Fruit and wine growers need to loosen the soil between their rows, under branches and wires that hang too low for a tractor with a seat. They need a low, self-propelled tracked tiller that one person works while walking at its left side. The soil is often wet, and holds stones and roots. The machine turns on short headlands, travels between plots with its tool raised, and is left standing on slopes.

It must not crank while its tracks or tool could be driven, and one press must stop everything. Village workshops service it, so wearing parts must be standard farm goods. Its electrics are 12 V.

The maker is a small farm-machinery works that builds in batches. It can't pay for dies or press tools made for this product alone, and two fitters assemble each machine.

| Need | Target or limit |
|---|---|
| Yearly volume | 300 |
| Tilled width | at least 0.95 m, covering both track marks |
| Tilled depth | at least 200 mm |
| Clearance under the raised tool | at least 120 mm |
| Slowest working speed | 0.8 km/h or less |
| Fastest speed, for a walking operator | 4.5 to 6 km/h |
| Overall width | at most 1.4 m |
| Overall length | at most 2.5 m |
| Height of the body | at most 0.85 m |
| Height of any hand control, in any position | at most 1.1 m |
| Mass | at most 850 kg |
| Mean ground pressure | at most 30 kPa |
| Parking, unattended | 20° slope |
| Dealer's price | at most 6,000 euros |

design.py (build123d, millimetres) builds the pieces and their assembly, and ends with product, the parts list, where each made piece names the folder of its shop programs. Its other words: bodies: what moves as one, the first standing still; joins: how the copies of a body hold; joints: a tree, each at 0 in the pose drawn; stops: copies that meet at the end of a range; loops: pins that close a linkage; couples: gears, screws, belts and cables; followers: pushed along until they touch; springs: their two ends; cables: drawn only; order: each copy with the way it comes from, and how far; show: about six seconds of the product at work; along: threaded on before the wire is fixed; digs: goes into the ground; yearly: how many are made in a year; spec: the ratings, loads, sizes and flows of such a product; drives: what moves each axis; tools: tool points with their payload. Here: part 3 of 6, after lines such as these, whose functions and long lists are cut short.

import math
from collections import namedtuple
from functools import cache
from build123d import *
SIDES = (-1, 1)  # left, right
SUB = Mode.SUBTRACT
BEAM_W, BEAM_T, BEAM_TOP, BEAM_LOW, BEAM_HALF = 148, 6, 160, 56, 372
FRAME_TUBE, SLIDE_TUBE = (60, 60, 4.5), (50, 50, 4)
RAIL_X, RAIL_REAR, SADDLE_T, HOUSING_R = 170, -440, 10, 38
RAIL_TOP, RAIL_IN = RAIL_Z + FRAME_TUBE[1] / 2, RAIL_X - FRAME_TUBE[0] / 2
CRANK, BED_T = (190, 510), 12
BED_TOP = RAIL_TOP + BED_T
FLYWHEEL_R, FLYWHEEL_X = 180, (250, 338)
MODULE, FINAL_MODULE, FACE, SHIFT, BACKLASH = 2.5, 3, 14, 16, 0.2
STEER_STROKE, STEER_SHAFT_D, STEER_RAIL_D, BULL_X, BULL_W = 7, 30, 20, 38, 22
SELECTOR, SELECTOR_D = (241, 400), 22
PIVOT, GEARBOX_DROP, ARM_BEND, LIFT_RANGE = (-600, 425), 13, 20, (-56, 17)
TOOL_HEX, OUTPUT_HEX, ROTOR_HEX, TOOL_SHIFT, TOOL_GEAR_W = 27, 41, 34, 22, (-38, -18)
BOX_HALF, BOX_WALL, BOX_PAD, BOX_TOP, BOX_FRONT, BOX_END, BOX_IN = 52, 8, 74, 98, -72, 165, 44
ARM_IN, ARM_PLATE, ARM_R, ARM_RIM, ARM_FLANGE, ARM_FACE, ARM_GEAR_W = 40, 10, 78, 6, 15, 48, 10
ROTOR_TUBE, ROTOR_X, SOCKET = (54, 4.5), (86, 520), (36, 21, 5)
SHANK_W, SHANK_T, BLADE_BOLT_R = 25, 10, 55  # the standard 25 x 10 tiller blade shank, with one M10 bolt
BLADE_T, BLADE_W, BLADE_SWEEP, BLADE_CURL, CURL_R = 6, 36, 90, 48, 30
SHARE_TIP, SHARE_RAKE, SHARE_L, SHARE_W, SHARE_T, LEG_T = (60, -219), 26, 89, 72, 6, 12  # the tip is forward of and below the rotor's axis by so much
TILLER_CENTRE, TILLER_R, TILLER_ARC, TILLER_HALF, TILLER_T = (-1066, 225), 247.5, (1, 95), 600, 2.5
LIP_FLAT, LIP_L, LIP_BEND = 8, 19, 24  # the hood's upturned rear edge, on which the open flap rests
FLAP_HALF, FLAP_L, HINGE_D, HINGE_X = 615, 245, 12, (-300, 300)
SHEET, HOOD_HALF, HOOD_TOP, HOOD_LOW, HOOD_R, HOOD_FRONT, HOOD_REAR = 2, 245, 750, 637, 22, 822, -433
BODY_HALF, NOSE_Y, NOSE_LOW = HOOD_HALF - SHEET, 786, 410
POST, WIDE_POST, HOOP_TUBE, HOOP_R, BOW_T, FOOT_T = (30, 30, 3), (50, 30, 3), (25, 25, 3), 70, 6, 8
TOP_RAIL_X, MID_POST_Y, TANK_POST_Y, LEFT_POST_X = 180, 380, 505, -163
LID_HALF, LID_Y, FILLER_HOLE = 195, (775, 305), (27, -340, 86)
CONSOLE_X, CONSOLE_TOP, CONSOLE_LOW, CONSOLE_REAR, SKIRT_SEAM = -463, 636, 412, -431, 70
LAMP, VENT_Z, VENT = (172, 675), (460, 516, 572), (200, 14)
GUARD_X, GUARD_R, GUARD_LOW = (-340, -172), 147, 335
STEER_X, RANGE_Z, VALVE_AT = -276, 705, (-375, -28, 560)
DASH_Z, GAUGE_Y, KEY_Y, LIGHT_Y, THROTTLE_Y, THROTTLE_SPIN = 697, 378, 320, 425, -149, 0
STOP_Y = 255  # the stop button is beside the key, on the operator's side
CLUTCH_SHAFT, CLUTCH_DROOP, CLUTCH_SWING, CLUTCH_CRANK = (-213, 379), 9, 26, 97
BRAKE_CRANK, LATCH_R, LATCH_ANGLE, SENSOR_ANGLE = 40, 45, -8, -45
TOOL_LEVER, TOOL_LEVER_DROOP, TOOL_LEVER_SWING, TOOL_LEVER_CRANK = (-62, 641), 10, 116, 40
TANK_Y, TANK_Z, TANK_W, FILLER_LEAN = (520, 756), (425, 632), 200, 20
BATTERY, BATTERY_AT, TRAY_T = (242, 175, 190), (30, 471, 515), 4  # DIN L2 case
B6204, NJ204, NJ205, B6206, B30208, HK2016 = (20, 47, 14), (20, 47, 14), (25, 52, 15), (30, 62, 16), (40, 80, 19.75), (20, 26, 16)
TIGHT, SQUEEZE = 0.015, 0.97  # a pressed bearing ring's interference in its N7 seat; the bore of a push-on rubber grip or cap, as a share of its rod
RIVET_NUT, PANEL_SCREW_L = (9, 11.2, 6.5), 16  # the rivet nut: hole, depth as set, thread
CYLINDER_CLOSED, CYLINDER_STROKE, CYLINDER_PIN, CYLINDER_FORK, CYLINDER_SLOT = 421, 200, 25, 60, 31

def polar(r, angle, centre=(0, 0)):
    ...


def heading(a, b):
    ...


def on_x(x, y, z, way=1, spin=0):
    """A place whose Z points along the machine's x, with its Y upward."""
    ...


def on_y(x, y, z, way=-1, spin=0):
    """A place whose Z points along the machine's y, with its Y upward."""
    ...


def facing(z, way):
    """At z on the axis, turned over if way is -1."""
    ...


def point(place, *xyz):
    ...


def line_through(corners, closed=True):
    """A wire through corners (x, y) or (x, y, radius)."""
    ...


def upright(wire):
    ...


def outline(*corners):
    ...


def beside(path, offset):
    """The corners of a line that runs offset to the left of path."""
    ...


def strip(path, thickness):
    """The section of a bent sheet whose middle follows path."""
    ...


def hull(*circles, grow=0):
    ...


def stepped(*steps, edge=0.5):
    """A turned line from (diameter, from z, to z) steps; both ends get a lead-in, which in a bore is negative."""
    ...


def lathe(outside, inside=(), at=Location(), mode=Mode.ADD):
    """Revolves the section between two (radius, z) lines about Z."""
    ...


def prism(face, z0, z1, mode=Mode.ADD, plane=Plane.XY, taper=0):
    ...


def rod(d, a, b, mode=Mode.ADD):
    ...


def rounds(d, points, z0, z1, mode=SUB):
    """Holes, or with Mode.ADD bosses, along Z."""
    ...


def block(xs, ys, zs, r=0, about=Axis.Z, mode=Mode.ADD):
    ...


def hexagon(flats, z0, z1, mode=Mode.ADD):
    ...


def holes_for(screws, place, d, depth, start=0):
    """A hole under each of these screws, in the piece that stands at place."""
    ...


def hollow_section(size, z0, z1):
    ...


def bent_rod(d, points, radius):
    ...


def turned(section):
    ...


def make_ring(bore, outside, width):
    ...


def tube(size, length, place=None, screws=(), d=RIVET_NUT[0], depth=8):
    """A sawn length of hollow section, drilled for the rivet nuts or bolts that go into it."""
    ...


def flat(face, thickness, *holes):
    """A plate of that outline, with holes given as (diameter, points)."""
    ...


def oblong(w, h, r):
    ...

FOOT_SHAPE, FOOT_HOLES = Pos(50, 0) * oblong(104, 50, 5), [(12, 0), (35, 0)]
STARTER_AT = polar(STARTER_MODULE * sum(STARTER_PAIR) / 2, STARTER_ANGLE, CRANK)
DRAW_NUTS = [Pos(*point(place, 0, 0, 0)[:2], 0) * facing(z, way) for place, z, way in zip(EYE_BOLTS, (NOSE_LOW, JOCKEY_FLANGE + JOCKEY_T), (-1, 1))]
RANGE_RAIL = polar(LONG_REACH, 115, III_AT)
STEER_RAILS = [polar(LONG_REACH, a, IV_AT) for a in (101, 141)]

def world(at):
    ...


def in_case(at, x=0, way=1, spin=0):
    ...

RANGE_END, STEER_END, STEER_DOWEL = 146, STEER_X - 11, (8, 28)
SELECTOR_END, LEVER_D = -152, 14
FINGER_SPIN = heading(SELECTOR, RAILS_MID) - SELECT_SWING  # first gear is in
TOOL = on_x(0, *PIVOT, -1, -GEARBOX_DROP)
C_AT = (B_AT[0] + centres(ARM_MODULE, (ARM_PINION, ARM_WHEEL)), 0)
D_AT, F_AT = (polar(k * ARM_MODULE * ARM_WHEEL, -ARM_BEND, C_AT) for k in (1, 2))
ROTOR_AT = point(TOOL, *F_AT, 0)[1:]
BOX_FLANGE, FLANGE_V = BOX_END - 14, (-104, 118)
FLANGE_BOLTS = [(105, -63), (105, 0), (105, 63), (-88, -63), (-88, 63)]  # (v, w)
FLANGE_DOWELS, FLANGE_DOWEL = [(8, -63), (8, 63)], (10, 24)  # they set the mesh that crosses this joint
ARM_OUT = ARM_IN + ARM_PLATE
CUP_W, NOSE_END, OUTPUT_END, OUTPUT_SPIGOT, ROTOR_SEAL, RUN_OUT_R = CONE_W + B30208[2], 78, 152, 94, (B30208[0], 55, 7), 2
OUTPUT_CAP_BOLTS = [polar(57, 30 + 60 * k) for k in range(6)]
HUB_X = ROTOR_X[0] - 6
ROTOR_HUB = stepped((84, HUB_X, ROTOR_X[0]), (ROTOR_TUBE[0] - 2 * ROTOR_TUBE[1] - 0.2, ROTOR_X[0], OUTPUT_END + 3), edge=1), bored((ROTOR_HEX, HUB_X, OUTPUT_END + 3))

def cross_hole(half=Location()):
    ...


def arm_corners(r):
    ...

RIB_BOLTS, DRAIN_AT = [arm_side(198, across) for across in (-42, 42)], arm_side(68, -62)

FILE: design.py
def make_arm_plate():
    return flat(outline(*arm_corners(ARM_R + ARM_RIM - 2)), ARM_PLATE, (OUTPUT_SPIGOT, [F_AT]), (NJ205[0] + 0.02, [C_AT, D_AT]),
                (8, [(F_AT[0] + u, F_AT[1] + v) for u, v in OUTPUT_CAP_BOLTS]), (10, RIB_BOLTS), (16, [DRAIN_AT]))


def make_arm_flange():
    """X is v and Y is w."""
    with BuildPart() as flange:
        with BuildSketch():
            add(Pos(sum(FLANGE_V) / 2, 0) * oblong(FLANGE_V[1] - FLANGE_V[0], 2 * BOX_PAD, 8))
            add(Pos(3.5, 0) * oblong(2 * ARM_R - 7, 2 * ARM_IN + 0.4, 1), mode=SUB)
            with Locations(*FLANGE_BOLTS):
                Circle(6.5, mode=SUB)
            with Locations(*FLANGE_DOWELS):
                Circle(FLANGE_DOWEL[0] / 2 + 0.01, mode=SUB)
        extrude(amount=ARM_FLANGE)
    return flange.part


# ---- rotor
def make_rotor_hub():
    with BuildPart() as hub:
        lathe(*ROTOR_HUB)
        hexagon(ROTOR_HEX + 0.3, HUB_X, OUTPUT_END + 3, SUB)
        cross_hole()
    return hub.part


def make_rotor_tube():
    with BuildPart() as piece:
        lathe(stepped((ROTOR_TUBE[0], *ROTOR_X), edge=0), stepped((ROTOR_TUBE[0] - 2 * ROTOR_TUBE[1], *ROTOR_X), edge=0))
        cross_hole()
    return piece.part


SOCKET_R = (20, 76)


def make_blade_socket():
    """Z points outward from the rotor's axis, which lies along Y."""
    with BuildPart() as socket:
        hollow_section(SOCKET, *SOCKET_R)
        rod(ROTOR_TUBE[0], (0, -20, 0), (0, 20, 0), SUB)
        rod(10.5, (0, -20, BLADE_BOLT_R), (0, 20, BLADE_BOLT_R), SUB)
    return socket.part


BLADE_KNEE, BLADE_RUN, BLADE_TIP, BEVEL, LAND = 130, 62, 42, 25, 1
BLADE_ROOT, SHANK_END, TAPER_END, BEVEL_IN = 29, 80, 110, 40
CURL_AT = Location(Plane((*polar(BLADE_RUN, BLADE_SWEEP, (BLADE_KNEE, 0)), 0), (*polar(1, BLADE_SWEEP), 0), (0, 0, 1)))  # X along the blade where its curl begins


def blade_edge(side):
    """The corners of the leading (-1) or trailing (1) edge from the root to the curl."""
    a, root, end = math.radians(BLADE_SWEEP), side * SHANK_W / 2, side * BLADE_W / 2
    return [(BLADE_ROOT, root), (BLADE_KNEE + (root * math.cos(a) - end) / math.sin(a), root, 68 if side < 0 else 36), tuple(point(CURL_AT, 0, end, 0)[:2])]


BLADE_POINT = [(0, -BLADE_W / 2), (BLADE_TIP - 16, -BLADE_W / 2), (BLADE_TIP, 4, 2), (BLADE_TIP - 9, BLADE_W / 2), (0, BLADE_W / 2)]
TIP_AT = CURL_AT * Pos(0, 0, CURL_R + BLADE_T) * Rot(0, -BLADE_CURL, 0) * Pos(0, 0, -CURL_R - BLADE_T)


def blade_bevel():
    """The line of the ground edge: it runs in along a tangent to the knee, clear of the socket, and out in the curl."""
    _, (x, y, r), _ = blade_edge(-1)
    corner = x, y + r - r * math.tan(math.radians(BLADE_SWEEP - BEVEL_IN) / 2)
    return [polar(-80, BEVEL_IN, corner), (*corner, r), tuple(point(CURL_AT, 22, -BLADE_W / 2, 0)[:2])]


def make_blade():
    """A drop forging that thins from its shank to the blade. It curls toward +Z, and is ground on its other face."""
    slope, high, swell = math.tan(math.radians(BEVEL)), BLADE_T - LAND, (SHANK_T - BLADE_T) / 2
    wedge = [(-2, high + 2 * slope), ((high + swell + 1) / slope, -swell - 1), (-2, -swell - 1)]
    path = line_through(blade_bevel(), closed=False)
    start, way = path.position_at(0), path.tangent_at(0)
    with BuildPart() as blade:
        prism(outline(*blade_edge(-1), *blade_edge(1)[::-1]), -swell, BLADE_T + swell)
        for face, out in ((0, -1), (BLADE_T, 1)):
            prism(outline((SHANK_END - 15, face + out * (swell + 1)), (TAPER_END, face), (200, face), (200, face + out * (swell + 1))), -100, 100, SUB, Plane.XZ)
        add(Pos(0, 0, BLADE_T / 2) * extrude(Plane.YZ * (oblong(2 * SHANK_W, 2 * SHANK_T, 0) - oblong(SHANK_W, SHANK_T, 2)), SOCKET_R[1], mode=Mode.PRIVATE), mode=SUB)  # the shank's round edges
        root = CURL_AT * Face(Wire.make_polygon([(0, -BLADE_W / 2, 0), (0, BLADE_W / 2, 0), (0, BLADE_W / 2, BLADE_T), (0, -BLADE_W / 2, BLADE_T)]))
        revolve(root, Axis(point(CURL_AT, 0, 0, CURL_R + BLADE_T), (*polar(1, BLADE_SWEEP - 90), 0)), BLADE_CURL)
        prism(outline(*BLADE_POINT), 0, BLADE_T, plane=Plane(TIP_AT))
        rounds(10.5, [(BLADE_BOLT_R, 0)], -SHANK_T, SHANK_T)
        sweep(Plane(start, (-way.Y, way.X, 0), way) * outline(*wedge), path, mode=SUB)
    return blade.part


def make_mirrored_blade():
    with BuildPart() as blade:
        add(mirror(make_blade(), Plane.XZ, mode=Mode.PRIVATE))
    return blade.part


# ---- the share breaks the strip of soil that the blades leave under the central case; (y, z) from the rotor's axis
SHARE, SHARE_BOLTS, SHARE_LUG_T, SHARE_BEVEL = on_x(0, *ROTOR_AT), [(17, -110), (49, -110)], 10, 30
SHARE_FACE = Location(Plane((*SHARE_TIP, 0), (*polar(1, 180 - SHARE_RAKE), 0), (*polar(1, 90 - SHARE_RAKE), 0)))  # X back from the tip, Z up from the underside
SHARE_EDGES = [[(SHARE_L, SHARE_W / 2), (0, 0)], [(0, 0), (SHARE_L, -SHARE_W / 2)]]


def make_share_lug():
    case = hull((0, 0, ARM_R + ARM_RIM), (*polar(200, GEARBOX_DROP + ARM_BEND), ARM_R + ARM_RIM))
    return flat(outline((0, -128, 12), (66, -128, 12), (84, -30), (-12, -30)) - case, SHARE_LUG_T, (13, SHARE_BOLTS))


def make_share_leg():
    toe, heel = (tuple(point(SHARE_FACE, x, 0, SHARE_T)[:2]) for x in (32, SHARE_L - 4))
    return flat(outline((0, -93, 8), (0, -150, 30), heel, toe, (44, -150, 40), (66, -126, 12), (66, -93, 8)), LEG_T, (13, SHARE_BOLTS))


def make_share_point():
    run = (SHARE_T - LAND + 1) / math.tan(math.radians(SHARE_BEVEL))
    with BuildPart() as share:
        prism(outline((0, 0), (SHARE_L, -SHARE_W / 2), (SHARE_L, SHARE_W / 2)), 0, SHARE_T)
        for a, b in SHARE_EDGES:  # ground from above
            way = (Vector(*b) - Vector(*a)).normalized()
            prism(outline((0, LAND), (run, SHARE_T + 1), (-1, SHARE_T + 1), (-1, LAND)), -20, SHARE_L + 30, SUB, Plane(Vector(*a), (-way.Y, way.X, 0), way))
    return share.part


# ---- tiller hood; (y, z) from its centre of curvature
TILLER = on_x(0, *TILLER_CENTRE)
TILLER_MID = TILLER_R - TILLER_T / 2
LIP_ROOT = polar(LIP_FLAT, TILLER_ARC[1] + 90, polar(TILLER_MID, TILLER_ARC[1]))
TILLER_PATH = [polar(TILLER_MID, TILLER_ARC[0] - 0.01), (*polar(TILLER_MID / math.cos(math.radians((TILLER_ARC[1] - TILLER_ARC[0]) / 2)), sum(TILLER_ARC) / 2), TILLER_MID),
               (*LIP_ROOT, 1.5 * TILLER_T), polar(LIP_L, TILLER_ARC[1] + 90 - LIP_BEND, LIP_ROOT)]
HINGE_AT = polar(TILLER_R + HINGE_D / 2, TILLER_ARC[1])
NOTCH, RIB_T, RIB_R = 54, 6, 208
RIB_HOLES = [tuple(point(TILLER.inverse() * TOOL, *p, 0)[:2]) for p in RIB_BOLTS]
FLAP_MID = TILLER_R + SHEET / 2 + 0.02
FLAP_ROOT = HINGE_AT[0] + math.sqrt((HINGE_D / 2) ** 2 - (HINGE_AT[1] - FLAP_MID - SHEET / 2) ** 2)
FLAP_PATH = [(FLAP_ROOT, FLAP_MID), (HINGE_AT[0] + FLAP_L, FLAP_MID, 3), polar(24, -15, (HINGE_AT[0] + FLAP_L, FLAP_MID))]
LIP_EDGE = beside(TILLER_PATH, -TILLER_T / 2)[-1][:2]
FLAP_OPEN = heading(HINGE_AT, LIP_EDGE) % 360 + math.degrees(math.asin((HINGE_AT[1] - FLAP_MID - SHEET / 2) / math.dist(HINGE_AT, LIP_EDGE)))  # where it lies on the lip, 70 clear of the blades


def make_tiller_hood():
    with BuildPart() as hood:
        prism(strip(TILLER_PATH, TILLER_T), -TILLER_HALF, TILLER_HALF)
        prism(outline((0, 0), polar(400, -10), polar(400, NOTCH)), -ARM_OUT, ARM_OUT, SUB)  # straddles the central case
    return hood.part


def segment(a, b, r, *more):
    """The arc of radius r from angle a to b, closed through further corners."""
    corners = [polar(r, b), *more, polar(r, a)]
    return upright(Wire([Edge.make_three_point_arc(*(polar(r, t) for t in (a, (a + b) / 2, b))), *line_through(corners, closed=False).edges()]))


def make_tiller_cheek():
    return flat(segment(*TILLER_ARC, TILLER_R - TILLER_T), 3)


def make_tiller_rib():
    return flat(segment(8, 88, TILLER_R - TILLER_T, polar(RIB_R, 88), (*polar(RIB_R / math.cos(math.radians(40)), 48), RIB_R - 1), polar(RIB_R, 8)), RIB_T, (11, RIB_HOLES))


def make_flap():
    with BuildPart() as flap:
        prism(strip(FLAP_PATH, SHEET), -FLAP_HALF, FLAP_HALF)
    return flap.part


def make_hinge_pin_half():  # weld-on bullet hinge 12 x 60
    return turned(([(3, -30), (6, -26), (6, -0.1), (3.5, -0.1), (3.5, 21), (2.5, 22)],))


def make_hinge_socket_half():
    return turned(([(6, 0), (6, 26), (3, 30)], [(3.6, 0), (3.6, 23), (0, 23)]))


# ---- lift cylinder 50/30 x 200 with fork ends; X from the base pin to the rod's
def cylinder_fork(x, way):
    rod(50, (x, -CYLINDER_FORK / 2, 0), (x, CYLINDER_FORK / 2, 0))
    block((x, x + way * 37), (-CYLINDER_FORK / 2, CYLINDER_FORK / 2), (-20, 20))
    block((x - 26.5, x + 26.5), (-CYLINDER_SLOT / 2, CYLINDER_SLOT / 2), (-27, 27), mode=SUB)
    rod(CYLINDER_PIN + 0.2, (x, -40, 0), (x, 40, 0), SUB)


CYLINDER_PORTS = (63, 299)


def make_cylinder_barrel():
    with BuildPart() as barrel:
        lathe(stepped((60, 37, 372), edge=2), at=Rot(0, 90, 0))
        for x in CYLINDER_PORTS:  # G 3/8
            rod(24.7, (x, 0, 0), (x, 0, 40))
        rod(50, (59, 0, 0), (299, 0, 0), SUB)
        rod(30.1, (299, 0, 0), (373, 0, 0), SUB)
        cylinder_fork(0, 1)
    return barrel.part


def make_cylinder_rod():
    with BuildPart() as piece:
        rod(49.9, (59, 0, 0), (99, 0, 0))
        rod(30, (59, 0, 0), (CYLINDER_CLOSED - 35, 0, 0))
        cylinder_fork(CYLINDER_CLOSED, -1)
    return piece.part


# ---- lift stop: a channel that is pinned round the extended rod to keep the tool up; drawn on its seat on the right rail
LIFT_STOP, LIFT_STOP_L, LIFT_STOP_Y, STOP_SEAT_L = (31, 48, 6), 209, -200, 60  # the channel's inside width and depth, and its thickness
STOP_PIN, STOP_CLIP_D = (10, 55, LIFT_STOP[0] + 2 * LIFT_STOP[2] + 0.2, 3.2), 3
LIFT_STOP_AT = on_y(RAIL_X, LIFT_STOP_Y, RAIL_TOP)
STOP_SEAT_AT = on_y(RAIL_X, LIFT_STOP_Y + STOP_SEAT_L / 2, RAIL_TOP + POST[1] / 2)
STOP_PIN_AT = on_x(RAIL_X + LIFT_STOP[0] / 2 + LIFT_STOP[2], LIFT_STOP_Y, RAIL_TOP + 12, 1, 90)


def make_lift_stop():
    wide, deep, t = LIFT_STOP
    mid, web = (wide + t) / 2, deep + t / 2
    with BuildPart() as stop:
        prism(strip([(-mid, 0), (-mid, web, 1.5 * t), (mid, web, 1.5 * t), (mid, 0)], t), -LIFT_STOP_L / 2, LIFT_STOP_L / 2)
        holes_for([STOP_PIN_AT], LIFT_STOP_AT, STOP_PIN[0] + 0.2, 50)
    return stop.part


def make_stop_seat():
    return tube(POST, STOP_SEAT_L, STOP_SEAT_AT, [STOP_PIN_AT], STOP_PIN[0] + 0.2, 50)


def make_stop_clip():
    """Spring cotter: one leg goes through the pin, which lies along Z, and the other snaps over it."""
    over = (STOP_PIN[0] + STOP_CLIP_D) / 2 + 0.05
    path = line_through([(0, 13), (0, -20, 4), (11.5, -20, 4), (4.2, -5.4, 3), (8, 0, over), (4.2, 5.4, 3), (7, 11)], closed=False)
    with BuildPart() as clip:
        add(Solid.sweep(Face(Wire.make_circle(STOP_CLIP_D / 2, Plane((0, 13, 0), z_dir=(0, -1, 0)))), path))
    return clip.part


# ================================================================ body frame and panels
RAIL_MID = HOOD_TOP - SHEET - POST[1] / 2  # the top rails' height
NOSE_POST = (BODY_HALF - POST[0] / 2, NOSE_Y - POST[1] / 2)
NOSE_BACK, BOW_FRONT, BOW_LOW = NOSE_Y - POST[1], HOOD_REAR + BOW_T, 622
HOOP = HOOP_TUBE[0]
HOOP_X, HOOP_Y = CONSOLE_X + SHEET + HOOP / 2, (NOSE_Y - SHEET - HOOP / 2, CONSOLE_REAR + SHEET + HOOP / 2)
HOOP_Z = (CONSOLE_TOP - SHEET - HOOP / 2, CONSOLE_LOW + 15)
HOOP_END = (LEFT_POST_X - POST[0] / 2, -345)
INNER_X, SILL_X, SILL_Z, SILL_REAR = -BODY_HALF - HOOP / 2, BODY_HALF - HOOP / 2, NOSE_LOW + HOOP / 2, MID_POST_Y + POST[1] / 2
GUARD_SCREW_X = HOOP_END[1] - HOOP / 2

LID_SCREWS = [Pos(s * TOP_RAIL_X, y, HOOD_TOP + SHEET) for y in (740, 530, 322, 288, -68, -414) for s in SIDES]
HOOD_SCREWS = [on_x(s * HOOD_HALF, NOSE_POST[1], 668, s) for s in SIDES]
NOSE_SCREWS = [on_y(x, NOSE_Y + SHEET, z, 1) for x, z in [*((s * NOSE_POST[0], z) for s in SIDES for z in (SILL_Z + 3, 545, 618)), (0, SILL_Z)]]
REAR_SCREWS = [on_y(x, HOOD_REAR - SHEET, z) for x, z in ((-210, 735), (0, 735), (210, 735), (-232, 646), (95, 641), (232, 660))]
TOP_SCREWS = [Pos(x, y, CONSOLE_TOP) for x, y in [*((HOOP_X, y) for y in (680, 520, 300, 97, 43, -159, -327)), *((INNER_X, y) for y in (735, 390, 230, 95, 48, -150, -385)), (-355, HOOP_Y[0])]]  # a few are moved along the rails to clear the next rivet nut
SKIRT_SCREWS = [on_x(CONSOLE_X, y, z, -1) for z, first in zip(HOOP_Z, (694, 667)) for y in (first, 500, 278, 86, 54, -148, -338)]
SKIRT_SCREWS += [on_y(x, NOSE_Y, z, 1) for z in HOOP_Z for x in (-368, -264)] + [on_y(x, CONSOLE_REAR, HOOP_Z[0]) for x in (-368, -270)]
GUARD_SCREWS = [on_y(GUARD_SCREW_X, CONSOLE_REAR - SHEET, z) for z in (HOOP_Z[1], 545)]
FLYWHEEL_EAR_T = 3
FLYWHEEL_SCREWS = [on_x(BODY_HALF + FLYWHEEL_EAR_T, y, z, 1, heading(CRANK, (y, z))) for y, z in ((CRANK[0] - 176, HOOP_Z[0]), (MID_POST_Y, CRANK[1] + 86), (MID_POST_Y, CRANK[1] - 86))]  # X away from the crankshaft
VALVE_PLATE_BOLTS = [on_x(CONSOLE_X, y, z, -1) for y in (54, -88) for z in (460, 550)]
VALVE_PLATE_T, VALVE_FOOT = 10, 12
VALVE_X = CONSOLE_X + SHEET + VALVE_PLATE_T
VALVE_BOLTS = [on_x(VALVE_X + VALVE_FOOT, VALVE_AT[1] + y, 500) for y in (-38, 38)]
TANK_BOLTS = [on_x(BODY_HALF + 3, y, z) for y in (TANK_POST_Y, NOSE_POST[1]) for z in (490, 557)]
STAY_Y = 462
STAY_BOLTS = [on_x(BODY_HALF + 6, STAY_Y, z) for z in (SILL_Z, HOOP_Z[0])]
NOSE_POSTS = [Pos(s * NOSE_POST[0], NOSE_POST[1], NOSE_LOW) for s in SIDES]
TOP_RAILS = [on_y(s * TOP_RAIL_X, NOSE_BACK, RAIL_MID) for s in SIDES]
LEAD_CLIPS = [Pos(TOP_RAIL_X, y, RAIL_MID - POST[1] / 2 - 3) * Rot(0, 0, -90) * facing(0, -1) for y in (250, 20)]  # they carry the starter's lead past the engine
RETURN_CLIP = Pos(INNER_X, 285, HOOP_Z[0] - HOOP / 2 - 3) * facing(0, -1)  # it carries the lift's return hose over the engine pulley and the belts
NOSE_BAR_HALF = NOSE_POST[0] - POST[0] / 2
NOSE_BAR = on_x(-NOSE_BAR_HALF, NOSE_Y - HOOP / 2, SILL_Z)
INNER_RAIL = on_y(INNER_X, HOOP_Y[0] - HOOP / 2, HOOP_Z[0])
SIDE_RAIL = on_y(SILL_X, NOSE_BACK, HOOP_Z[0])
SILLS = [on_y(s * SILL_X, NOSE_BACK, SILL_Z) for s in SIDES]
TANK_POST = Pos(NOSE_POST[0], TANK_POST_Y, NOSE_LOW + HOOP)
HOOPS = [Pos(0, 0, z) for z in HOOP_Z]
CONSOLE_POST = Pos(GUARD_SCREW_X, HOOP_Y[1], HOOP_Z[1] + HOOP / 2)
UNDER_RAIL = HOOP_Z[0] - HOOP / 2
BROW_HALF = HOOD_HALF - HOOD_R


def make_left_nose_post():
    return tube(POST, RAIL_MID - POST[1] / 2 - NOSE_LOW, NOSE_POSTS[0], NOSE_SCREWS + HOOD_SCREWS)


def make_right_nose_post():
    with BuildPart() as post:
        hollow_section(POST, 0, RAIL_MID - POST[1] / 2 - NOSE_LOW)
        holes_for(NOSE_SCREWS + HOOD_SCREWS, NOSE_POSTS[1], RIVET_NUT[0], 8)
        holes_for(TANK_BOLTS, NOSE_POSTS[1], 9, 40)
    return post.part


def make_brow_bar():
    return tube(POST, 2 * BROW_HALF)


def make_nose_bar():
    return tube(HOOP_TUBE, 2 * NOSE_BAR_HALF, NOSE_BAR, NOSE_SCREWS)


def make_top_rail():
    return tube(POST, NOSE_BACK - BOW_FRONT, TOP_RAILS[1], LID_SCREWS + LEAD_CLIPS, depth=10)


def make_inner_rail():
    return tube(HOOP_TUBE, HOOP_Y[0] - HOOP_Y[1] - HOOP, INNER_RAIL, [*TOP_SCREWS, RETURN_CLIP])


def make_side_rail():
    with BuildPart() as rail:
        hollow_section(HOOP_TUBE, 0, NOSE_BACK - BOW_FRONT - POST[1])
        holes_for(FLYWHEEL_SCREWS, SIDE_RAIL, RIVET_NUT[0], 8)
        holes_for(STAY_BOLTS, SIDE_RAIL, 9, 40)
    return rail.part


def make_left_sill():
    return tube(HOOP_TUBE, NOSE_BACK - SILL_REAR, SILLS[0], DRAW_NUTS[:1], 13, 40)


def make_right_sill():
    return tube(HOOP_TUBE, NOSE_BACK - SILL_REAR, SILLS[1], STAY_BOLTS, 9, 40)


def make_left_mid_post():
    return tube(POST, CONSOLE_TOP - SHEET - BED_TOP - FOOT_T)


def make_right_mid_post():
    return tube(POST, UNDER_RAIL - BED_TOP - FOOT_T, Pos(NOSE_POST[0], MID_POST_Y, BED_TOP + FOOT_T), FLYWHEEL_SCREWS)


def make_tank_post():
    return tube(POST, UNDER_RAIL - NOSE_LOW - HOOP, TANK_POST, TANK_BOLTS, 9, 40)


def make_left_rear_post():
    return tube(POST, 650 - BED_TOP - FOOT_T)


def make_right_rear_post():
    return tube(WIDE_POST, 650 - BED_TOP - FOOT_T)


def make_console_post():
    return tube(HOOP_TUBE, HOOP_Z[0] - HOOP_Z[1] - HOOP, CONSOLE_POST, GUARD_SCREWS, depth=10)


def make_body_foot():
    return flat(FOOT_SHAPE, FOOT_T, (11, FOOT_HOLES))


def hoop_path(end, grow=0):
    return [(-BODY_HALF, HOOP_Y[0] + grow), (HOOP_X - grow, HOOP_Y[0] + grow, HOOP_R + grow), (HOOP_X - grow, HOOP_Y[1] - grow, HOOP_R + grow), (end, HOOP_Y[1] - grow)]


def hoop(level):
    path, (w, h, wall) = line_through(hoop_path(HOOP_END[level]), closed=False), HOOP_TUBE
    with BuildPart() as piece:
        with BuildSketch(Plane((-BODY_HALF, HOOP_Y[0], 0), (0, 1, 0), (1, 0, 0))):
            RectangleRounded(w, h, 1.5 * wall)
            RectangleRounded(w - 2 * wall, h - 2 * wall, 0.5 * wall, mode=SUB)
        sweep(path=path)
        holes_for(TOP_SCREWS + SKIRT_SCREWS + GUARD_SCREWS, HOOPS[level], RIVET_NUT[0], 9)
    return piece.part


def make_upper_hoop():
    return hoop(0)


def make_lower_hoop():
    return hoop(1)


def gable(half, low, top, r):
    return outline((-half, low), (half, low), (half, top, r), (-half, top, r))


REAR_BOW, TAIL_SLOT = on_y(0, BOW_FRONT, 0), (52, 688, 114, 56)
LEVER_STOP_R = 20
LEVER_STOP = polar(LEVER_STOP_R, TOOL_LEVER_DROOP, TOOL_LEVER)


def make_rear_bow():
    with BuildPart() as bow:
        with BuildSketch():
            add(gable(BODY_HALF, BOW_LOW, HOOD_TOP - SHEET, HOOD_R - SHEET))
            with Locations((HOOP_END[0], CONSOLE_TOP + 0.5)):  # clears the console
                Rectangle(100, 40, align=(Align.MAX, Align.MAX), mode=SUB)
            with Locations((0, TAIL_SLOT[1])):
                RectangleRounded(330, TAIL_SLOT[3] + 4, 20, mode=SUB)
            for at, d in ((TOOL_LEVER, 8), (LEVER_STOP, 10)):
                with Locations(at):
                    Circle(d / 2, mode=SUB)
        extrude(amount=BOW_T)
        holes_for(REAR_SCREWS, REAR_BOW, 6, 10)
    return bow.part


VALVE_PLATE = on_x(CONSOLE_X + SHEET, -17, sum(HOOP_Z) / 2)


def make_valve_plate():
    with BuildPart() as plate:
        prism(oblong(180, HOOP_Z[0] - HOOP_Z[1] - HOOP, 2), 0, VALVE_PLATE_T)
        holes_for(VALVE_PLATE_BOLTS + VALVE_BOLTS, VALVE_PLATE, 8, 25)
    return plate.part


STEER_Z = [world(r)[1] for r in STEER_RAILS]  # each lever pivots at the height of the other one's rail
STEER_ARM, STEER_T, BRACKET_T = STEER_Z[0] - STEER_Z[1], 8, 12
STEER_Y = [world(r)[0] - s * (STEER_RAIL_D + STEER_T + 0.8) / 2 for s, r in zip(SIDES, STEER_RAILS)]
STEER_SWING = math.degrees(math.atan(STEER_STROKE / STEER_ARM))
STEER_BLADE, STEER_TOP, ROD_D = 590, 741, 12  # heights of the blade's top and the rod's


def make_steering_bracket():
    x, z = -BODY_HALF - STEER_X, NOSE_LOW - STEER_Z[1]
    return flat(outline((x + HOOP, z), (x - 6, z), (-12, STEER_ARM + 12, 12), (-12, -12, 10), (22, -12, 12), (x + HOOP, z - 45, 20)), BRACKET_T, (8, [(0, 0), (0, STEER_ARM)]))


def steering_lever(pivot, slot):
    top = STEER_BLADE - STEER_Z[1]
    with BuildPart() as lever:
        with BuildSketch():
            add(outline((-12, -14, 10), (12, -14, 10), (12, STEER_ARM + 20, 20), (8, top), (-8, top), (-12, STEER_ARM + 20, 20)))
            with Locations((0, pivot)):
                Circle(5.1, mode=SUB)
            with Locations((0, slot)):
                SlotCenterToCenter(3, STEER_DOWEL[0] + 0.2, 90, mode=SUB)
        extrude(amount=STEER_T)
    return lever.part


def make_left_steering_lever():
    return steering_lever(0, STEER_ARM)


def make_right_steering_lever():
    return steering_lever(STEER_ARM, 0)


STEER_ROD_L = STEER_TOP - STEER_BLADE


def make_steering_rod():
    return turned((stepped((ROD_D, 0, STEER_ROD_L), edge=0),))


# Lifting the main lever opens the travel clutch and then draws the band brake; at the top an index plunger latches it, until its knob is pulled
CLUTCH_BRACKET_T, STOP_D, LATCH_SWING = 25, 12, CLUTCH_SWING - 0.2
CLUTCH_BRACKET = on_y(CLUTCH_SHAFT[0], NOSE_Y, CLUTCH_SHAFT[1])
CLUTCH_STOPS = [polar((LEVER_D + STOP_D) / 2 + 0.02, angle + way, polar(32, angle)) for angle, way in ((180 + CLUTCH_DROOP, 90), (180 + CLUTCH_DROOP - CLUTCH_SWING, -90))]

CLUTCH_CRANK_T, CLUTCH_BEND_Y, CLUTCH_REACH, LEVER_BEND_R = 12, 812, 285, 21
CLUTCH_CRANK_Y = NOSE_Y - CLUTCH_BRACKET_T - 1.5 - CLUTCH_CRANK_T
CLUTCH_LEVER = [(0, 0, CLUTCH_CRANK_Y - 1), (0, 0, CLUTCH_BEND_Y), (CLUTCH_REACH, 0, CLUTCH_BEND_Y + 45)]
LATCH_AT, SENSOR_AT, BRAKE_PIN = polar(LATCH_R, LATCH_ANGLE), polar(LATCH_R, SENSOR_ANGLE), polar(BRAKE_CRANK, -CLUTCH_SWING / 2)


def make_clutch_bracket():
    top = NOSE_LOW - CLUTCH_SHAFT[1]
    return flat(outline((46, -46, 12), (62, -10, 12), (62, top), (-48, top, 4), (-48, -34, 8)), CLUTCH_BRACKET_T, (LEVER_D + 0.2, [(0, 0)]), (STOP_D, CLUTCH_STOPS), (16, [LATCH_AT]), (12, [SENSOR_AT]))


def lever(d, points, pin=None):
    with BuildPart() as piece:
        bent_rod(d, points, LEVER_BEND_R if d == LEVER_D else 24)
        if pin:
            rod(5, *pin, SUB)
    return piece.part


def make_clutch_lever():
    return lever(LEVER_D, CLUTCH_LEVER, [(*polar(s * 20, 90 + CLUTCH_DROOP), CLUTCH_CRANK_Y + 6) for s in SIDES])


def make_clutch_crank():  # X points to the left.
    rides, drops = (polar(LATCH_R, 180 - LATCH_ANGLE - turn) for turn in (0, LATCH_SWING))
    shape = hull((0, 0, 14), (-CLUTCH_CRANK, 0, 10)) + hull((0, 0, 14), (*BRAKE_PIN, 10)) + hull((0, 0, 14), (*drops, 12), (*rides, 12))
    with BuildPart() as crank:
        add(flat(shape, CLUTCH_CRANK_T, (LEVER_D + 0.2, [(0, 0)]), (8.5, [drops]), (6, [(-CLUTCH_CRANK, 0), BRAKE_PIN])))
        rod(5, (0, -20, CLUTCH_CRANK_T / 2), (0, 20, CLUTCH_CRANK_T / 2), SUB)
    return crank.part


GEAR_ELBOW, GEAR_TOP = -366, (-339, 748, 772)
GEAR_LEVER = [(0, 0, SELECTOR_END + SHIFT + 26), (0, 0, GEAR_ELBOW), tuple(point(in_case(SELECTOR).inverse(), *GEAR_TOP))]


def make_gear_lever():
    return lever(LEVER_D, GEAR_LEVER, [(*polar(s * 20, FINGER_SPIN + 90), SELECTOR_END + SHIFT + 13) for s in SIDES])


# Swung up, the tool lever carries its link 9 degrees past dead centre, where the clutch's own springs hold it on its stop
TOOL_LEVER_Y, TOOL_LEVER_T = HOOD_REAR - SHEET - 2, 8
LINK_BOSS = stepped((10, 0, TOOL_LEVER_T), (16, TOOL_LEVER_T, 2 * TOOL_LEVER_T)),  # carries the link over the pivot's head
TOOL_LEVER_AT = on_y(TOOL_LEVER[0], TOOL_LEVER_Y, TOOL_LEVER[1], -1, 180 + TOOL_LEVER_DROOP)  # X along the lever
TOOL_LEVER_ROD = [(108, 0, TOOL_LEVER_T + ROD_D / 2), (160, 0, TOOL_LEVER_T + ROD_D / 2), (342, 0, 90)]


def make_tool_clutch_plate():
    with BuildPart() as plate:
        with BuildSketch():
            add(hull((0, 0, 14), (140, 0, 9)))
            Circle(LEVER_STOP_R + 3)
            Circle(5.1, mode=SUB)
            SlotArc(Edge.make_three_point_arc(*(polar(LEVER_STOP_R, 180 + TOOL_LEVER_SWING * f) for f in (0, 0.5, 1))), 10.1, mode=SUB)  # its ends are the lever's stops
            with Locations((TOOL_LEVER_CRANK, 0)):
                Circle(5.1, mode=SUB)
        extrude(amount=TOOL_LEVER_T)
    return plate.part


def make_link_boss():
    with BuildPart() as boss:
        lathe(*LINK_BOSS)
        rounds(6, [(0, 0)], 0, 2 * TOOL_LEVER_T)
    return boss.part


def make_tool_clutch_lever():
    return lever(ROD_D, TOOL_LEVER_ROD)


def make_shoulder_screw():  # ISO 7379, 10 x 12, M8
    with BuildPart() as screw:
        lathe(stepped((8, -13, 0), (10, 0, 12.2), (16, 12.2, 19.2)))
        hexagon(5, 15, 20, SUB)
    return screw.part


RANGE_RISE, RANGE_LINK_X, RANGE_KNOB_X = RANGE_Z - world(RANGE_RAIL)[1], RANGE_END + SHIFT, -322
RANGE_THREADS, ROD_BUSH = [(RANGE_LINK_X + 10, RANGE_LINK_X - 2), (RANGE_KNOB_X, RANGE_KNOB_X + 22)], on_x(-HOOD_HALF, world(RANGE_RAIL)[0], RANGE_Z, -1)
RANGE_ROD = stepped((10, RANGE_KNOB_X, RANGE_LINK_X + 10), edge=0.9),


def make_range_rod():
    return turned(RANGE_ROD)


def make_rod_bush():  # slit clip bush; its barb snaps behind the hood's sheet
    with BuildPart() as bush:
        lathe([(5.6, -6), (6.35, -SHEET - 0.8), (6.35, -SHEET - 0.1), (5.95, -SHEET - 0.1), (5.95, 0), (9, 0), (9, 1)], stepped((10.1, -6, 1), edge=0))
        block((-1.25, 1.25), (-10, 0), (-6, 1), mode=SUB)
    return bush.part


def make_range_link():
    return flat(hull((0, 0, 14), (0, RANGE_RISE, 10.5)), 10, (9, [(0, 0)]), (10, [(0, RANGE_RISE)]))


def make_ball_knob():  # DIN 319, 32 with M10
    with BuildPart() as knob:
        Sphere(16)
        block((-20, 20), (-20, 20), (-20, -13), mode=SUB)
        rounds(10, [(0, 0)], -13, 2)
    return knob.part


# ---- panels
HOOD_AT, HOOD_MID = on_y(0, 0, 0), HOOD_HALF - SHEET / 2
HOOD_PATH = [(-HOOD_MID, HOOD_LOW), (-HOOD_MID, HOOD_TOP - SHEET / 2, HOOD_R - SHEET / 2), (HOOD_MID, HOOD_TOP - SHEET / 2, HOOD_R - SHEET / 2), (HOOD_MID, HOOD_LOW)]
DASH = {y: on_x(-HOOD_HALF, y, DASH_Z, -1) for y in (GAUGE_Y, KEY_Y, STOP_Y, LIGHT_Y, THROTTLE_Y)}
DASH_HOLE = {GAUGE_Y: 52, KEY_Y: 22, STOP_Y: 22, LIGHT_Y: 10, THROTTLE_Y: 12}
CLIP_SCREW = on_x(-HOOD_HALF, 455, 664, -1)


def make_hood():
    with BuildPart() as hood:
        prism(strip(HOOD_PATH, SHEET), -HOOD_FRONT, -HOOD_REAR)
        block((POST[0] / 2 - TOP_RAIL_X, TOP_RAIL_X - POST[0] / 2), (HOOD_TOP - 5, HOOD_TOP), (-NOSE_BACK + 4, -BOW_FRONT - 12), 15, Axis.Y, SUB)  # under the lids
        block((HOOD_HALF - 5, HOOD_HALF + 5), (HOOD_LOW - 5, HOOD_LOW + 12), (-STAY_Y - 24, -STAY_Y + 24), mode=SUB)  # for the hopper stay
        holes_for(LID_SCREWS + HOOD_SCREWS + [CLIP_SCREW], HOOD_AT, 7, 5)
        holes_for([ROD_BUSH], HOOD_AT, 12, 3)
        for y, d in DASH_HOLE.items():
            holes_for([DASH[y]], HOOD_AT, d + 0.5, 3)
    return hood.part


LIDS = [Pos(0, sum(LID_Y) / 2, HOOD_TOP), Pos(0, (LID_Y[1] + HOOD_REAR) / 2, HOOD_TOP)]


def make_front_lid():
    with BuildPart() as lid:
        prism(oblong(2 * LID_HALF, LID_Y[0] - LID_Y[1] - 2, 3), 0, SHEET)
        holes_for(LID_SCREWS, LIDS[0], 7, 3)
    return lid.part


def make_rear_lid():
    with BuildPart() as lid:
        prism(oblong(2 * LID_HALF, LID_Y[1] - HOOD_REAR - 2, 3), 0, SHEET)
        holes_for(LID_SCREWS, LIDS[1], 7, 3)
        holes_for([Pos(*FILLER_HOLE[:2], HOOD_TOP + SHEET)], LIDS[1], FILLER_HOLE[2], 3)
    return lid.part


FRONT_PANEL, LAMP_HOLE = on_y(0, NOSE_Y + SHEET, 0), 70


def make_front_panel():
    with BuildPart() as panel:
        with BuildSketch():
            add(gable(BODY_HALF - 0.5, NOSE_LOW, HOOD_TOP - SHEET - 0.5, HOOD_R - SHEET))
            with Locations(*[(s * LAMP[0], LAMP[1]) for s in SIDES]):
                Circle(LAMP_HOLE / 2 + 0.25, mode=SUB)
            with Locations(*[(0, z) for z in VENT_Z]):
                SlotOverall(*VENT, mode=SUB)
            with Locations((185, 463)):
                Circle(25, mode=SUB)
        extrude(amount=SHEET)
        holes_for(NOSE_SCREWS, FRONT_PANEL, 7, 3)
    return panel.part


REAR_PANEL, APRON_X = on_x(0, HOOD_REAR - SHEET / 2, 0), -44
REAR_PATH = [(0, HOOD_TOP), (0, BOW_LOW - 2, 3), polar(68, 215, (0, BOW_LOW - 2))]


def make_rear_panel():
    wall = Plane((0, 0, 0), (0, 0, 1), (-1, 0, 0))  # seen from behind
    with BuildPart() as panel:
        prism(strip(REAR_PATH, SHEET), -HOOD_HALF, HOOD_HALF)
        prism(outline((-HOOD_HALF, BOW_LOW + 3, 3), (APRON_X, BOW_LOW + 3), (APRON_X, 500), (HOOD_HALF, 500), (HOOD_HALF, HOOD_TOP, HOOD_R), (-HOOD_HALF, HOOD_TOP, HOOD_R)), -5, 80, Mode.INTERSECT, wall)
        prism(Pos(*TAIL_SLOT[:2]) * oblong(*TAIL_SLOT[2:], 18), -5, 5, SUB, wall)
        holes_for(REAR_SCREWS, REAR_PANEL, 7, 3)
        for at, d in ((TOOL_LEVER, 12), (LEVER_STOP, 12)):
            holes_for([on_y(at[0], HOOD_REAR - SHEET, at[1])], REAR_PANEL, d, 3)
    return panel.part


SKIRT_LINE = hoop_path(-195, (HOOP + SHEET) / 2)
FRONT_SKIRT_PATH = [(-HOOD_HALF, SKIRT_LINE[0][1]), SKIRT_LINE[1], (SKIRT_LINE[1][0], SKIRT_SEAM + 0.5)]
REAR_SKIRT_PATH = [(SKIRT_LINE[1][0], SKIRT_SEAM - 0.5), *SKIRT_LINE[2:]]


def make_front_skirt():
    with BuildPart() as skirt:
        prism(strip(FRONT_SKIRT_PATH, SHEET), CONSOLE_LOW, CONSOLE_TOP - SHEET)
        holes_for(SKIRT_SCREWS, Location(), 7, 3)
        holes_for([on_x(CONSOLE_X, 512, 523, -1)], Location(), 7, 3)
    return skirt.part


def make_rear_skirt():
    with BuildPart() as skirt:
        prism(strip(REAR_SKIRT_PATH, SHEET), CONSOLE_LOW, CONSOLE_TOP - SHEET)
        block((HOOP_END[1] + 2, 0), (CONSOLE_REAR - 5, CONSOLE_REAR + 5), (300, PIVOT[1] + GUARD_R - SHEET), 5, Axis.Y, SUB)  # the tool belts pass here
        holes_for(SKIRT_SCREWS + GUARD_SCREWS, Location(), 7, 5)
        holes_for(VALVE_PLATE_BOLTS, Location(), 9, 3)
    return skirt.part


CONSOLE_LID, GATE = Pos(0, 0, CONSOLE_TOP - SHEET), ((-425, -305), (672, 757))


def make_console_top():
    r, (x0, x1), (y0, y1) = HOOP_R + HOOP / 2 + SHEET, *GATE
    with BuildPart() as top:
        with BuildSketch():
            add(outline((-BODY_HALF - 0.5, NOSE_Y), (CONSOLE_X, NOSE_Y, r), (CONSOLE_X, CONSOLE_REAR, r), (-BODY_HALF - 0.5, CONSOLE_REAR)))
            add(outline((x0, y0, 6), (x1, y0, 6), (x1, y0 + 14, 4), (x1 - 14, y0 + 14, 2), (x1 - 14, y0 + 24, 2), (x1, y0 + 24, 4), (x1, y1, 6), (x0, y1, 6)), mode=SUB)
            with Locations(*[(STEER_X - 74, y) for y in STEER_Y]):
                SlotOverall(162, ROD_D + 2, mode=SUB)
            with Locations(VALVE_AT[:2]):
                SlotOverall(80, 12, mode=SUB)
        extrude(amount=SHEET)
        holes_for(TOP_SCREWS, CONSOLE_LID, 7, 3)
    return top.part


GUARD = on_x(0, *PIVOT)
GUARD_FRONT = CONSOLE_REAR - PIVOT[0]


def guard_corners(r, front):
    return [(front, r), (-r, r, r), (-r, -r, r), (100, -r, 4), (front, GUARD_LOW - PIVOT[1] + GUARD_R - r - 2)]


GUARD_RIM_PATH = [*guard_corners(GUARD_R - SHEET / 2, GUARD_FRONT - 5)[:3], (100, SHEET / 2 - GUARD_R)]
GUARD_SIDE = Pos(0, *PIVOT)
GUARD_SIDE_PATH = [(GUARD_X[0] + SHEET / 2, -GUARD_R), (GUARD_X[0] + SHEET / 2, GUARD_FRONT - SHEET / 2, 3), (GUARD_X[0] - 38, GUARD_FRONT - SHEET / 2)]


def make_guard_rim():
    with BuildPart() as rim:
        prism(strip(GUARD_RIM_PATH, SHEET), GUARD_X[0] + SHEET, GUARD_X[1])
    return rim.part


def make_guard_side():
    corners = guard_corners(GUARD_R, GUARD_FRONT - 5)
    with BuildPart() as side:
        prism(strip(GUARD_SIDE_PATH, SHEET), -GUARD_R, GUARD_R)
        prism(outline((GUARD_FRONT + 5, GUARD_R), *corners[1:], (GUARD_FRONT + 5, corners[-1][1])), -400, -300, Mode.INTERSECT, Plane.YZ)
        holes_for(GUARD_SCREWS, GUARD_SIDE, 7, 3)
    return side.part


# ---- flywheel guard; it also goes round the starter's pinion
FLYWHEEL_SHAPE, FLYWHEEL_GUARD_X = [(*CRANK, FLYWHEEL_R + 14), (*STARTER_AT, 28)], (BODY_HALF + FLYWHEEL_EAR_T, FLYWHEEL_X[1] + 12)


def make_flywheel_rim():
    x0, x1 = FLYWHEEL_GUARD_X[0], FLYWHEEL_GUARD_X[1] - SHEET
    with BuildPart() as rim:
        prism(hull(*FLYWHEEL_SHAPE, grow=SHEET), x0, x1, plane=Plane.YZ)
        prism(hull(*FLYWHEEL_SHAPE), x0, x1, SUB, Plane.YZ)
    return rim.part


def make_flywheel_cover():
    return flat(hull(*FLYWHEEL_SHAPE, grow=SHEET), SHEET)


def make_flywheel_ear():
    return flat(hull((0, 0, 11), (-14, 0, 11)), FLYWHEEL_EAR_T, (7, [(0, 0)]))


# ---- fuel tank; X outward from its back plate
TANK = on_y(BODY_HALF + 3, 0, 0)
TANK_PATH = [(0, TANK_Z[0] + 1), (TANK_W - 1, TANK_Z[0] + 1, 21), (TANK_W - 1, TANK_Z[1] - 1, 21), (0, TANK_Z[1] - 1)]
FILLER_AT, FILLER, FILLER_L = (48, TANK_Y[1] - 32), (42, 2), 118
FILLER_PLACE = Pos(BODY_HALF + 3 + FILLER_AT[0], FILLER_AT[1], TANK_Z[1]) * Rot(0, FILLER_LEAN, 0)
TANK_PORTS = [(40, TANK_Z[0] + 30), (62, TANK_Z[1] - 50)]  # feed, leak-off return


def make_tank_shell():
    with BuildPart() as shell:
        prism(strip(TANK_PATH, SHEET), -TANK_Y[1], -TANK_Y[0])
        rod(32, (FILLER_AT[0], TANK_Z[1] - 5, -FILLER_AT[1]), (FILLER_AT[0], TANK_Z[1], -FILLER_AT[1]), SUB)
    return shell.part


def tank_end(*holes):
    return flat(outline((0, TANK_Z[0] + SHEET), (TANK_W - SHEET, TANK_Z[0] + SHEET, 20), (TANK_W - SHEET, TANK_Z[1] - SHEET, 20), (0, TANK_Z[1] - SHEET)), SHEET, *holes)


def make_tank_front():
    return tank_end()


def make_tank_rear():
    return tank_end((18.2, TANK_PORTS))


def make_tank_port():  # weld-in hose nipple, M18 x 1.5
    return turned((stepped((18, 0, SHEET), (26, SHEET, 10), (18, 10, 26)), stepped((11, 0, 26), edge=0)))


TANK_BACK = on_x(BODY_HALF, (TANK_POST_Y + NOSE_POST[1]) / 2, sum(TANK_Z) / 2)


def make_tank_back():
    with BuildPart() as back:
        prism(oblong(NOSE_POST[1] - TANK_POST_Y + 26, TANK_Z[1] - TANK_Z[0] + 6, 6), 0, 3)
        holes_for(TANK_BOLTS, TANK_BACK, 9, 4)
    return back.part


def make_filler_neck():
    with BuildPart() as neck:
        lathe(stepped((FILLER[0], -20, FILLER_L), edge=0), stepped((FILLER[0] - 2 * FILLER[1], -20, FILLER_L), edge=0))
        split(bisect_by=Plane(Rot(0, -FILLER_LEAN, 0)))
    return neck.part


def make_filler_cap():  # with breather
    return turned(([(30, -12), (33, -9), (33, 4), (28, 9), (8, 10)], [(SQUEEZE * FILLER[0] / 2, -12), (SQUEEZE * FILLER[0] / 2, 0), (0, 0)]))


def make_valve():  # one spool with relief valve
    x = VALVE_X - VALVE_AT[0]
    with BuildPart() as valve:
        block((x, x + VALVE_FOOT), (-50, 50), (-85, -35), 6, Axis.X)
        block((x, 22), (-27, 27), (-110, -22), 5)
        for side in SIDES:
            block((-12, 12), (side * 6.1, side * 12), (-24, 10), 5, Axis.Y)
        rod(8, (0, -12, 0), (0, 12, 0))
        rod(24, (-30, 0, -110), (-30, 0, -140))  # spring cap
        for y in (-14, 14):
            for z in (-48, -88):
                rod(22, (20, y, z), (34, y, z))
        holes_for(VALVE_BOLTS, Pos(VALVE_AT), 9, 15)
    return valve.part


VALVE_LEVER_L = 182


def make_valve_lever():
    with BuildPart() as piece:
        rod(20, (0, -6, 0), (0, 6, 0))
        rod(8, (0, 0, 0), (0, 0, VALVE_LEVER_L))
        rod(8.1, (0, -7, 0), (0, 7, 0), SUB)
    return piece.part


# ---- electrics
TRAY_IN, TRAY_X = BATTERY[1] / 2 + 0.25, (-138, NOSE_BAR_HALF)
TRAY = on_x(0, BATTERY_AT[1], BATTERY_AT[2] - TRAY_T / 2)
TRAY_PATH = [(-TRAY_IN - TRAY_T / 2, 34), (-TRAY_IN - TRAY_T / 2, 0, 6), (TRAY_IN + TRAY_T / 2, 0, 6), (TRAY_IN + TRAY_T / 2, 34)]
CLAMP_Z = BATTERY_AT[2] + BATTERY[2]
CLAMP_X = [BATTERY_AT[0] + s * (BATTERY[0] / 2 + 3.25) for s in SIDES]
CLAMP_RODS, CLAMP_ROD_L = [Pos(x, BATTERY_AT[1], CLAMP_Z + 12) for x in CLAMP_X], 215
FUSE_BOX, REGULATOR = (Pos(-119, BATTERY_AT[1] + s * 41, BATTERY_AT[2]) for s in (1, -1))
EAR_PITCH = 60
BOX_SCREWS = [place * Pos(0, s * EAR_PITCH / 2, 3) for place in (FUSE_BOX, REGULATOR) for s in SIDES]
POSTS = [Pos(BATTERY_AT[0] + s * 95, BATTERY_AT[1] - 62, CLAMP_Z - 2) for s in SIDES]  # minus and plus, both under the front lid's opening


def make_battery_tray():
    with BuildPart() as tray:
        prism(strip(TRAY_PATH, TRAY_T), *TRAY_X)
        holes_for(BOX_SCREWS, TRAY, RIVET_NUT[0], 10)
        holes_for(CLAMP_RODS, TRAY, 7, CLAMP_ROD_L)
    return tray.part


def make_battery():
    l, w, h = BATTERY
    with BuildPart() as battery:
        block((-l / 2, l / 2), (-w / 2, w / 2), (0, h), 6, None)
        for x, y, _ in (point(Pos(BATTERY_AT).inverse() * post, 0, 0, 0) for post in POSTS):
            block((x - 30, x + 30), (y - 30, y + 24), (h - 22, h), mode=SUB)
            rounds(17, [(x, y)], h - 22, h - 2, Mode.ADD)
    return battery.part


def make_terminal():  # pole clamp in its rubber boot
    with BuildPart() as terminal:
        block((-20, 20), (-30, 17), (-18, 8), 6, None)
        rounds(17, [(0, 0)], -18, 0)
    return terminal.part


def make_battery_clamp():
    return flat(oblong(CLAMP_X[1] - CLAMP_X[0] + 20, 25, 5), 4, (7, [(x - BATTERY_AT[0], 0) for x in CLAMP_X]))


def box_with_ears(high, fins=0):
    with BuildPart() as box:
        block((-12, 12), (-EAR_PITCH / 2 - 7, EAR_PITCH / 2 + 7), (0, 3), 4)
        block((-15, 15), (-22, 22), (0, high), 3)
        for k in range(fins):
            block((-8 + 6 * k, -5 + 6 * k), (-30, 30), (high - 10, high), mode=SUB)
        rounds(6.5, [(0, s * EAR_PITCH / 2) for s in SIDES], 0, 3)
    return box.part


def make_fuse_box():
    return box_with_ears(70)


def make_regulator():
    return box_with_ears(50, 3)


def make_lamp():
    return turned(([(10, -44), (26, -34), (LAMP_HOLE / 2, -16), (LAMP_HOLE / 2, 0), (46, 0), (46, 9), (43, 13)], [(0, -38), (22, -29), (32, -8), (32, 5), (40, 5), (40, 13)]))


def make_lamp_lens():
    with BuildPart() as lens:
        with BuildSketch(Plane.XZ):
            with BuildLine():
                Polyline((0, 19), (0, 5), (40, 5), (40, 12))
                RadiusArc((40, 12), (0, 19), -118)
            make_face()
        revolve(axis=Axis.Z)
    return lens.part


def make_panel_nut(d):
    return make_ring(d, d + 9, 5)


def make_gauge():  # 52 panel instrument
    return turned(([(20, -40), (26, -36), (26, 0), (29.5, 0), (29.5, 4), (27, 7)], [(0, 2), (24, 2), (24, 7)]))


def make_gauge_dial():
    with BuildPart() as dial:
        rounds(48, [(0, 0)], 2, 4, Mode.ADD)
        add([Rot(0, 0, 15 * k) * Pos(-0.4, 15, 3.7) * Solid.make_box(0.8, 6, 1) for k in range(-4, 5)], mode=SUB)
        block((-0.7, 0.7), (-6, 14), (4, 5))
    return dial.part


def make_key_switch():
    with BuildPart() as switch:
        lathe([(10, -42), (11, -41), (11, 0), (15, 0), (15, 4), (9, 7)])
        block((-1.2, 1.2), (-4, 4), (7, 14))
        block((-1.5, 1.5), (-11, 11), (13, 34), 7, Axis.X)
    return switch.part


def make_light_switch():
    return turned(([(4.5, -34), (5, -33), (5, 0), (9, 0), (9, 4), (3, 4), (3, 14), (7, 16), (8, 23), (5, 25)],))


def make_throttle():
    return turned(([(5.5, -16), (6, -15), (6, 0), (24, 0), (24, 12), (6, 12), (6, 26), (10, 26), (10, 31), (7, 33)],))


def make_throttle_lever():
    with BuildPart() as piece:
        rounds(44, [(0, 0)], 12, 25.9, Mode.ADD)
        rounds(12, [polar(21, 60 * k + 30) for k in range(6)], 12, 25.9, Mode.ADD)
        prism(hull((20, 0, 7), (62, 0, 5)), 18, 25.9)
        rounds(12.1, [(0, 0)], 12, 26)
    return piece.part


def make_stop_button():  # 22 panel hole
    return turned(([(10, -36), (11, -35), (11, 0), (15, 0), (15, 10), (9, 12), (9, 18), (20, 20), (20, 26), (12, 32)],))


def make_loom_clip():
    with BuildPart() as clip:
        block((-8, 8), (-8, 30), (0, 3), 2)
        rod(22, (-8, 20, 12), (8, 20, 12))
        rod(16, (-9, 20, 12), (9, 20, 12), SUB)
        rounds(7, [(0, 0)], 0, 3)
    return clip.part


HOPPER_STAY = on_y(BODY_HALF + 3, STAY_Y, 0)
STAY_PATH = [(0, NOSE_LOW), (0, CONSOLE_TOP + 4, 12), (54, 758)]


def make_hopper_stay():
    with BuildPart() as stay:
        prism(strip(STAY_PATH, 6), -22, 22)
        holes_for(STAY_BOLTS, HOPPER_STAY, 9, 7)
    return stay.part


# ================================================================ places
CROSS_Z = BEAM_TOP + FRAME_TUBE[1] / 2
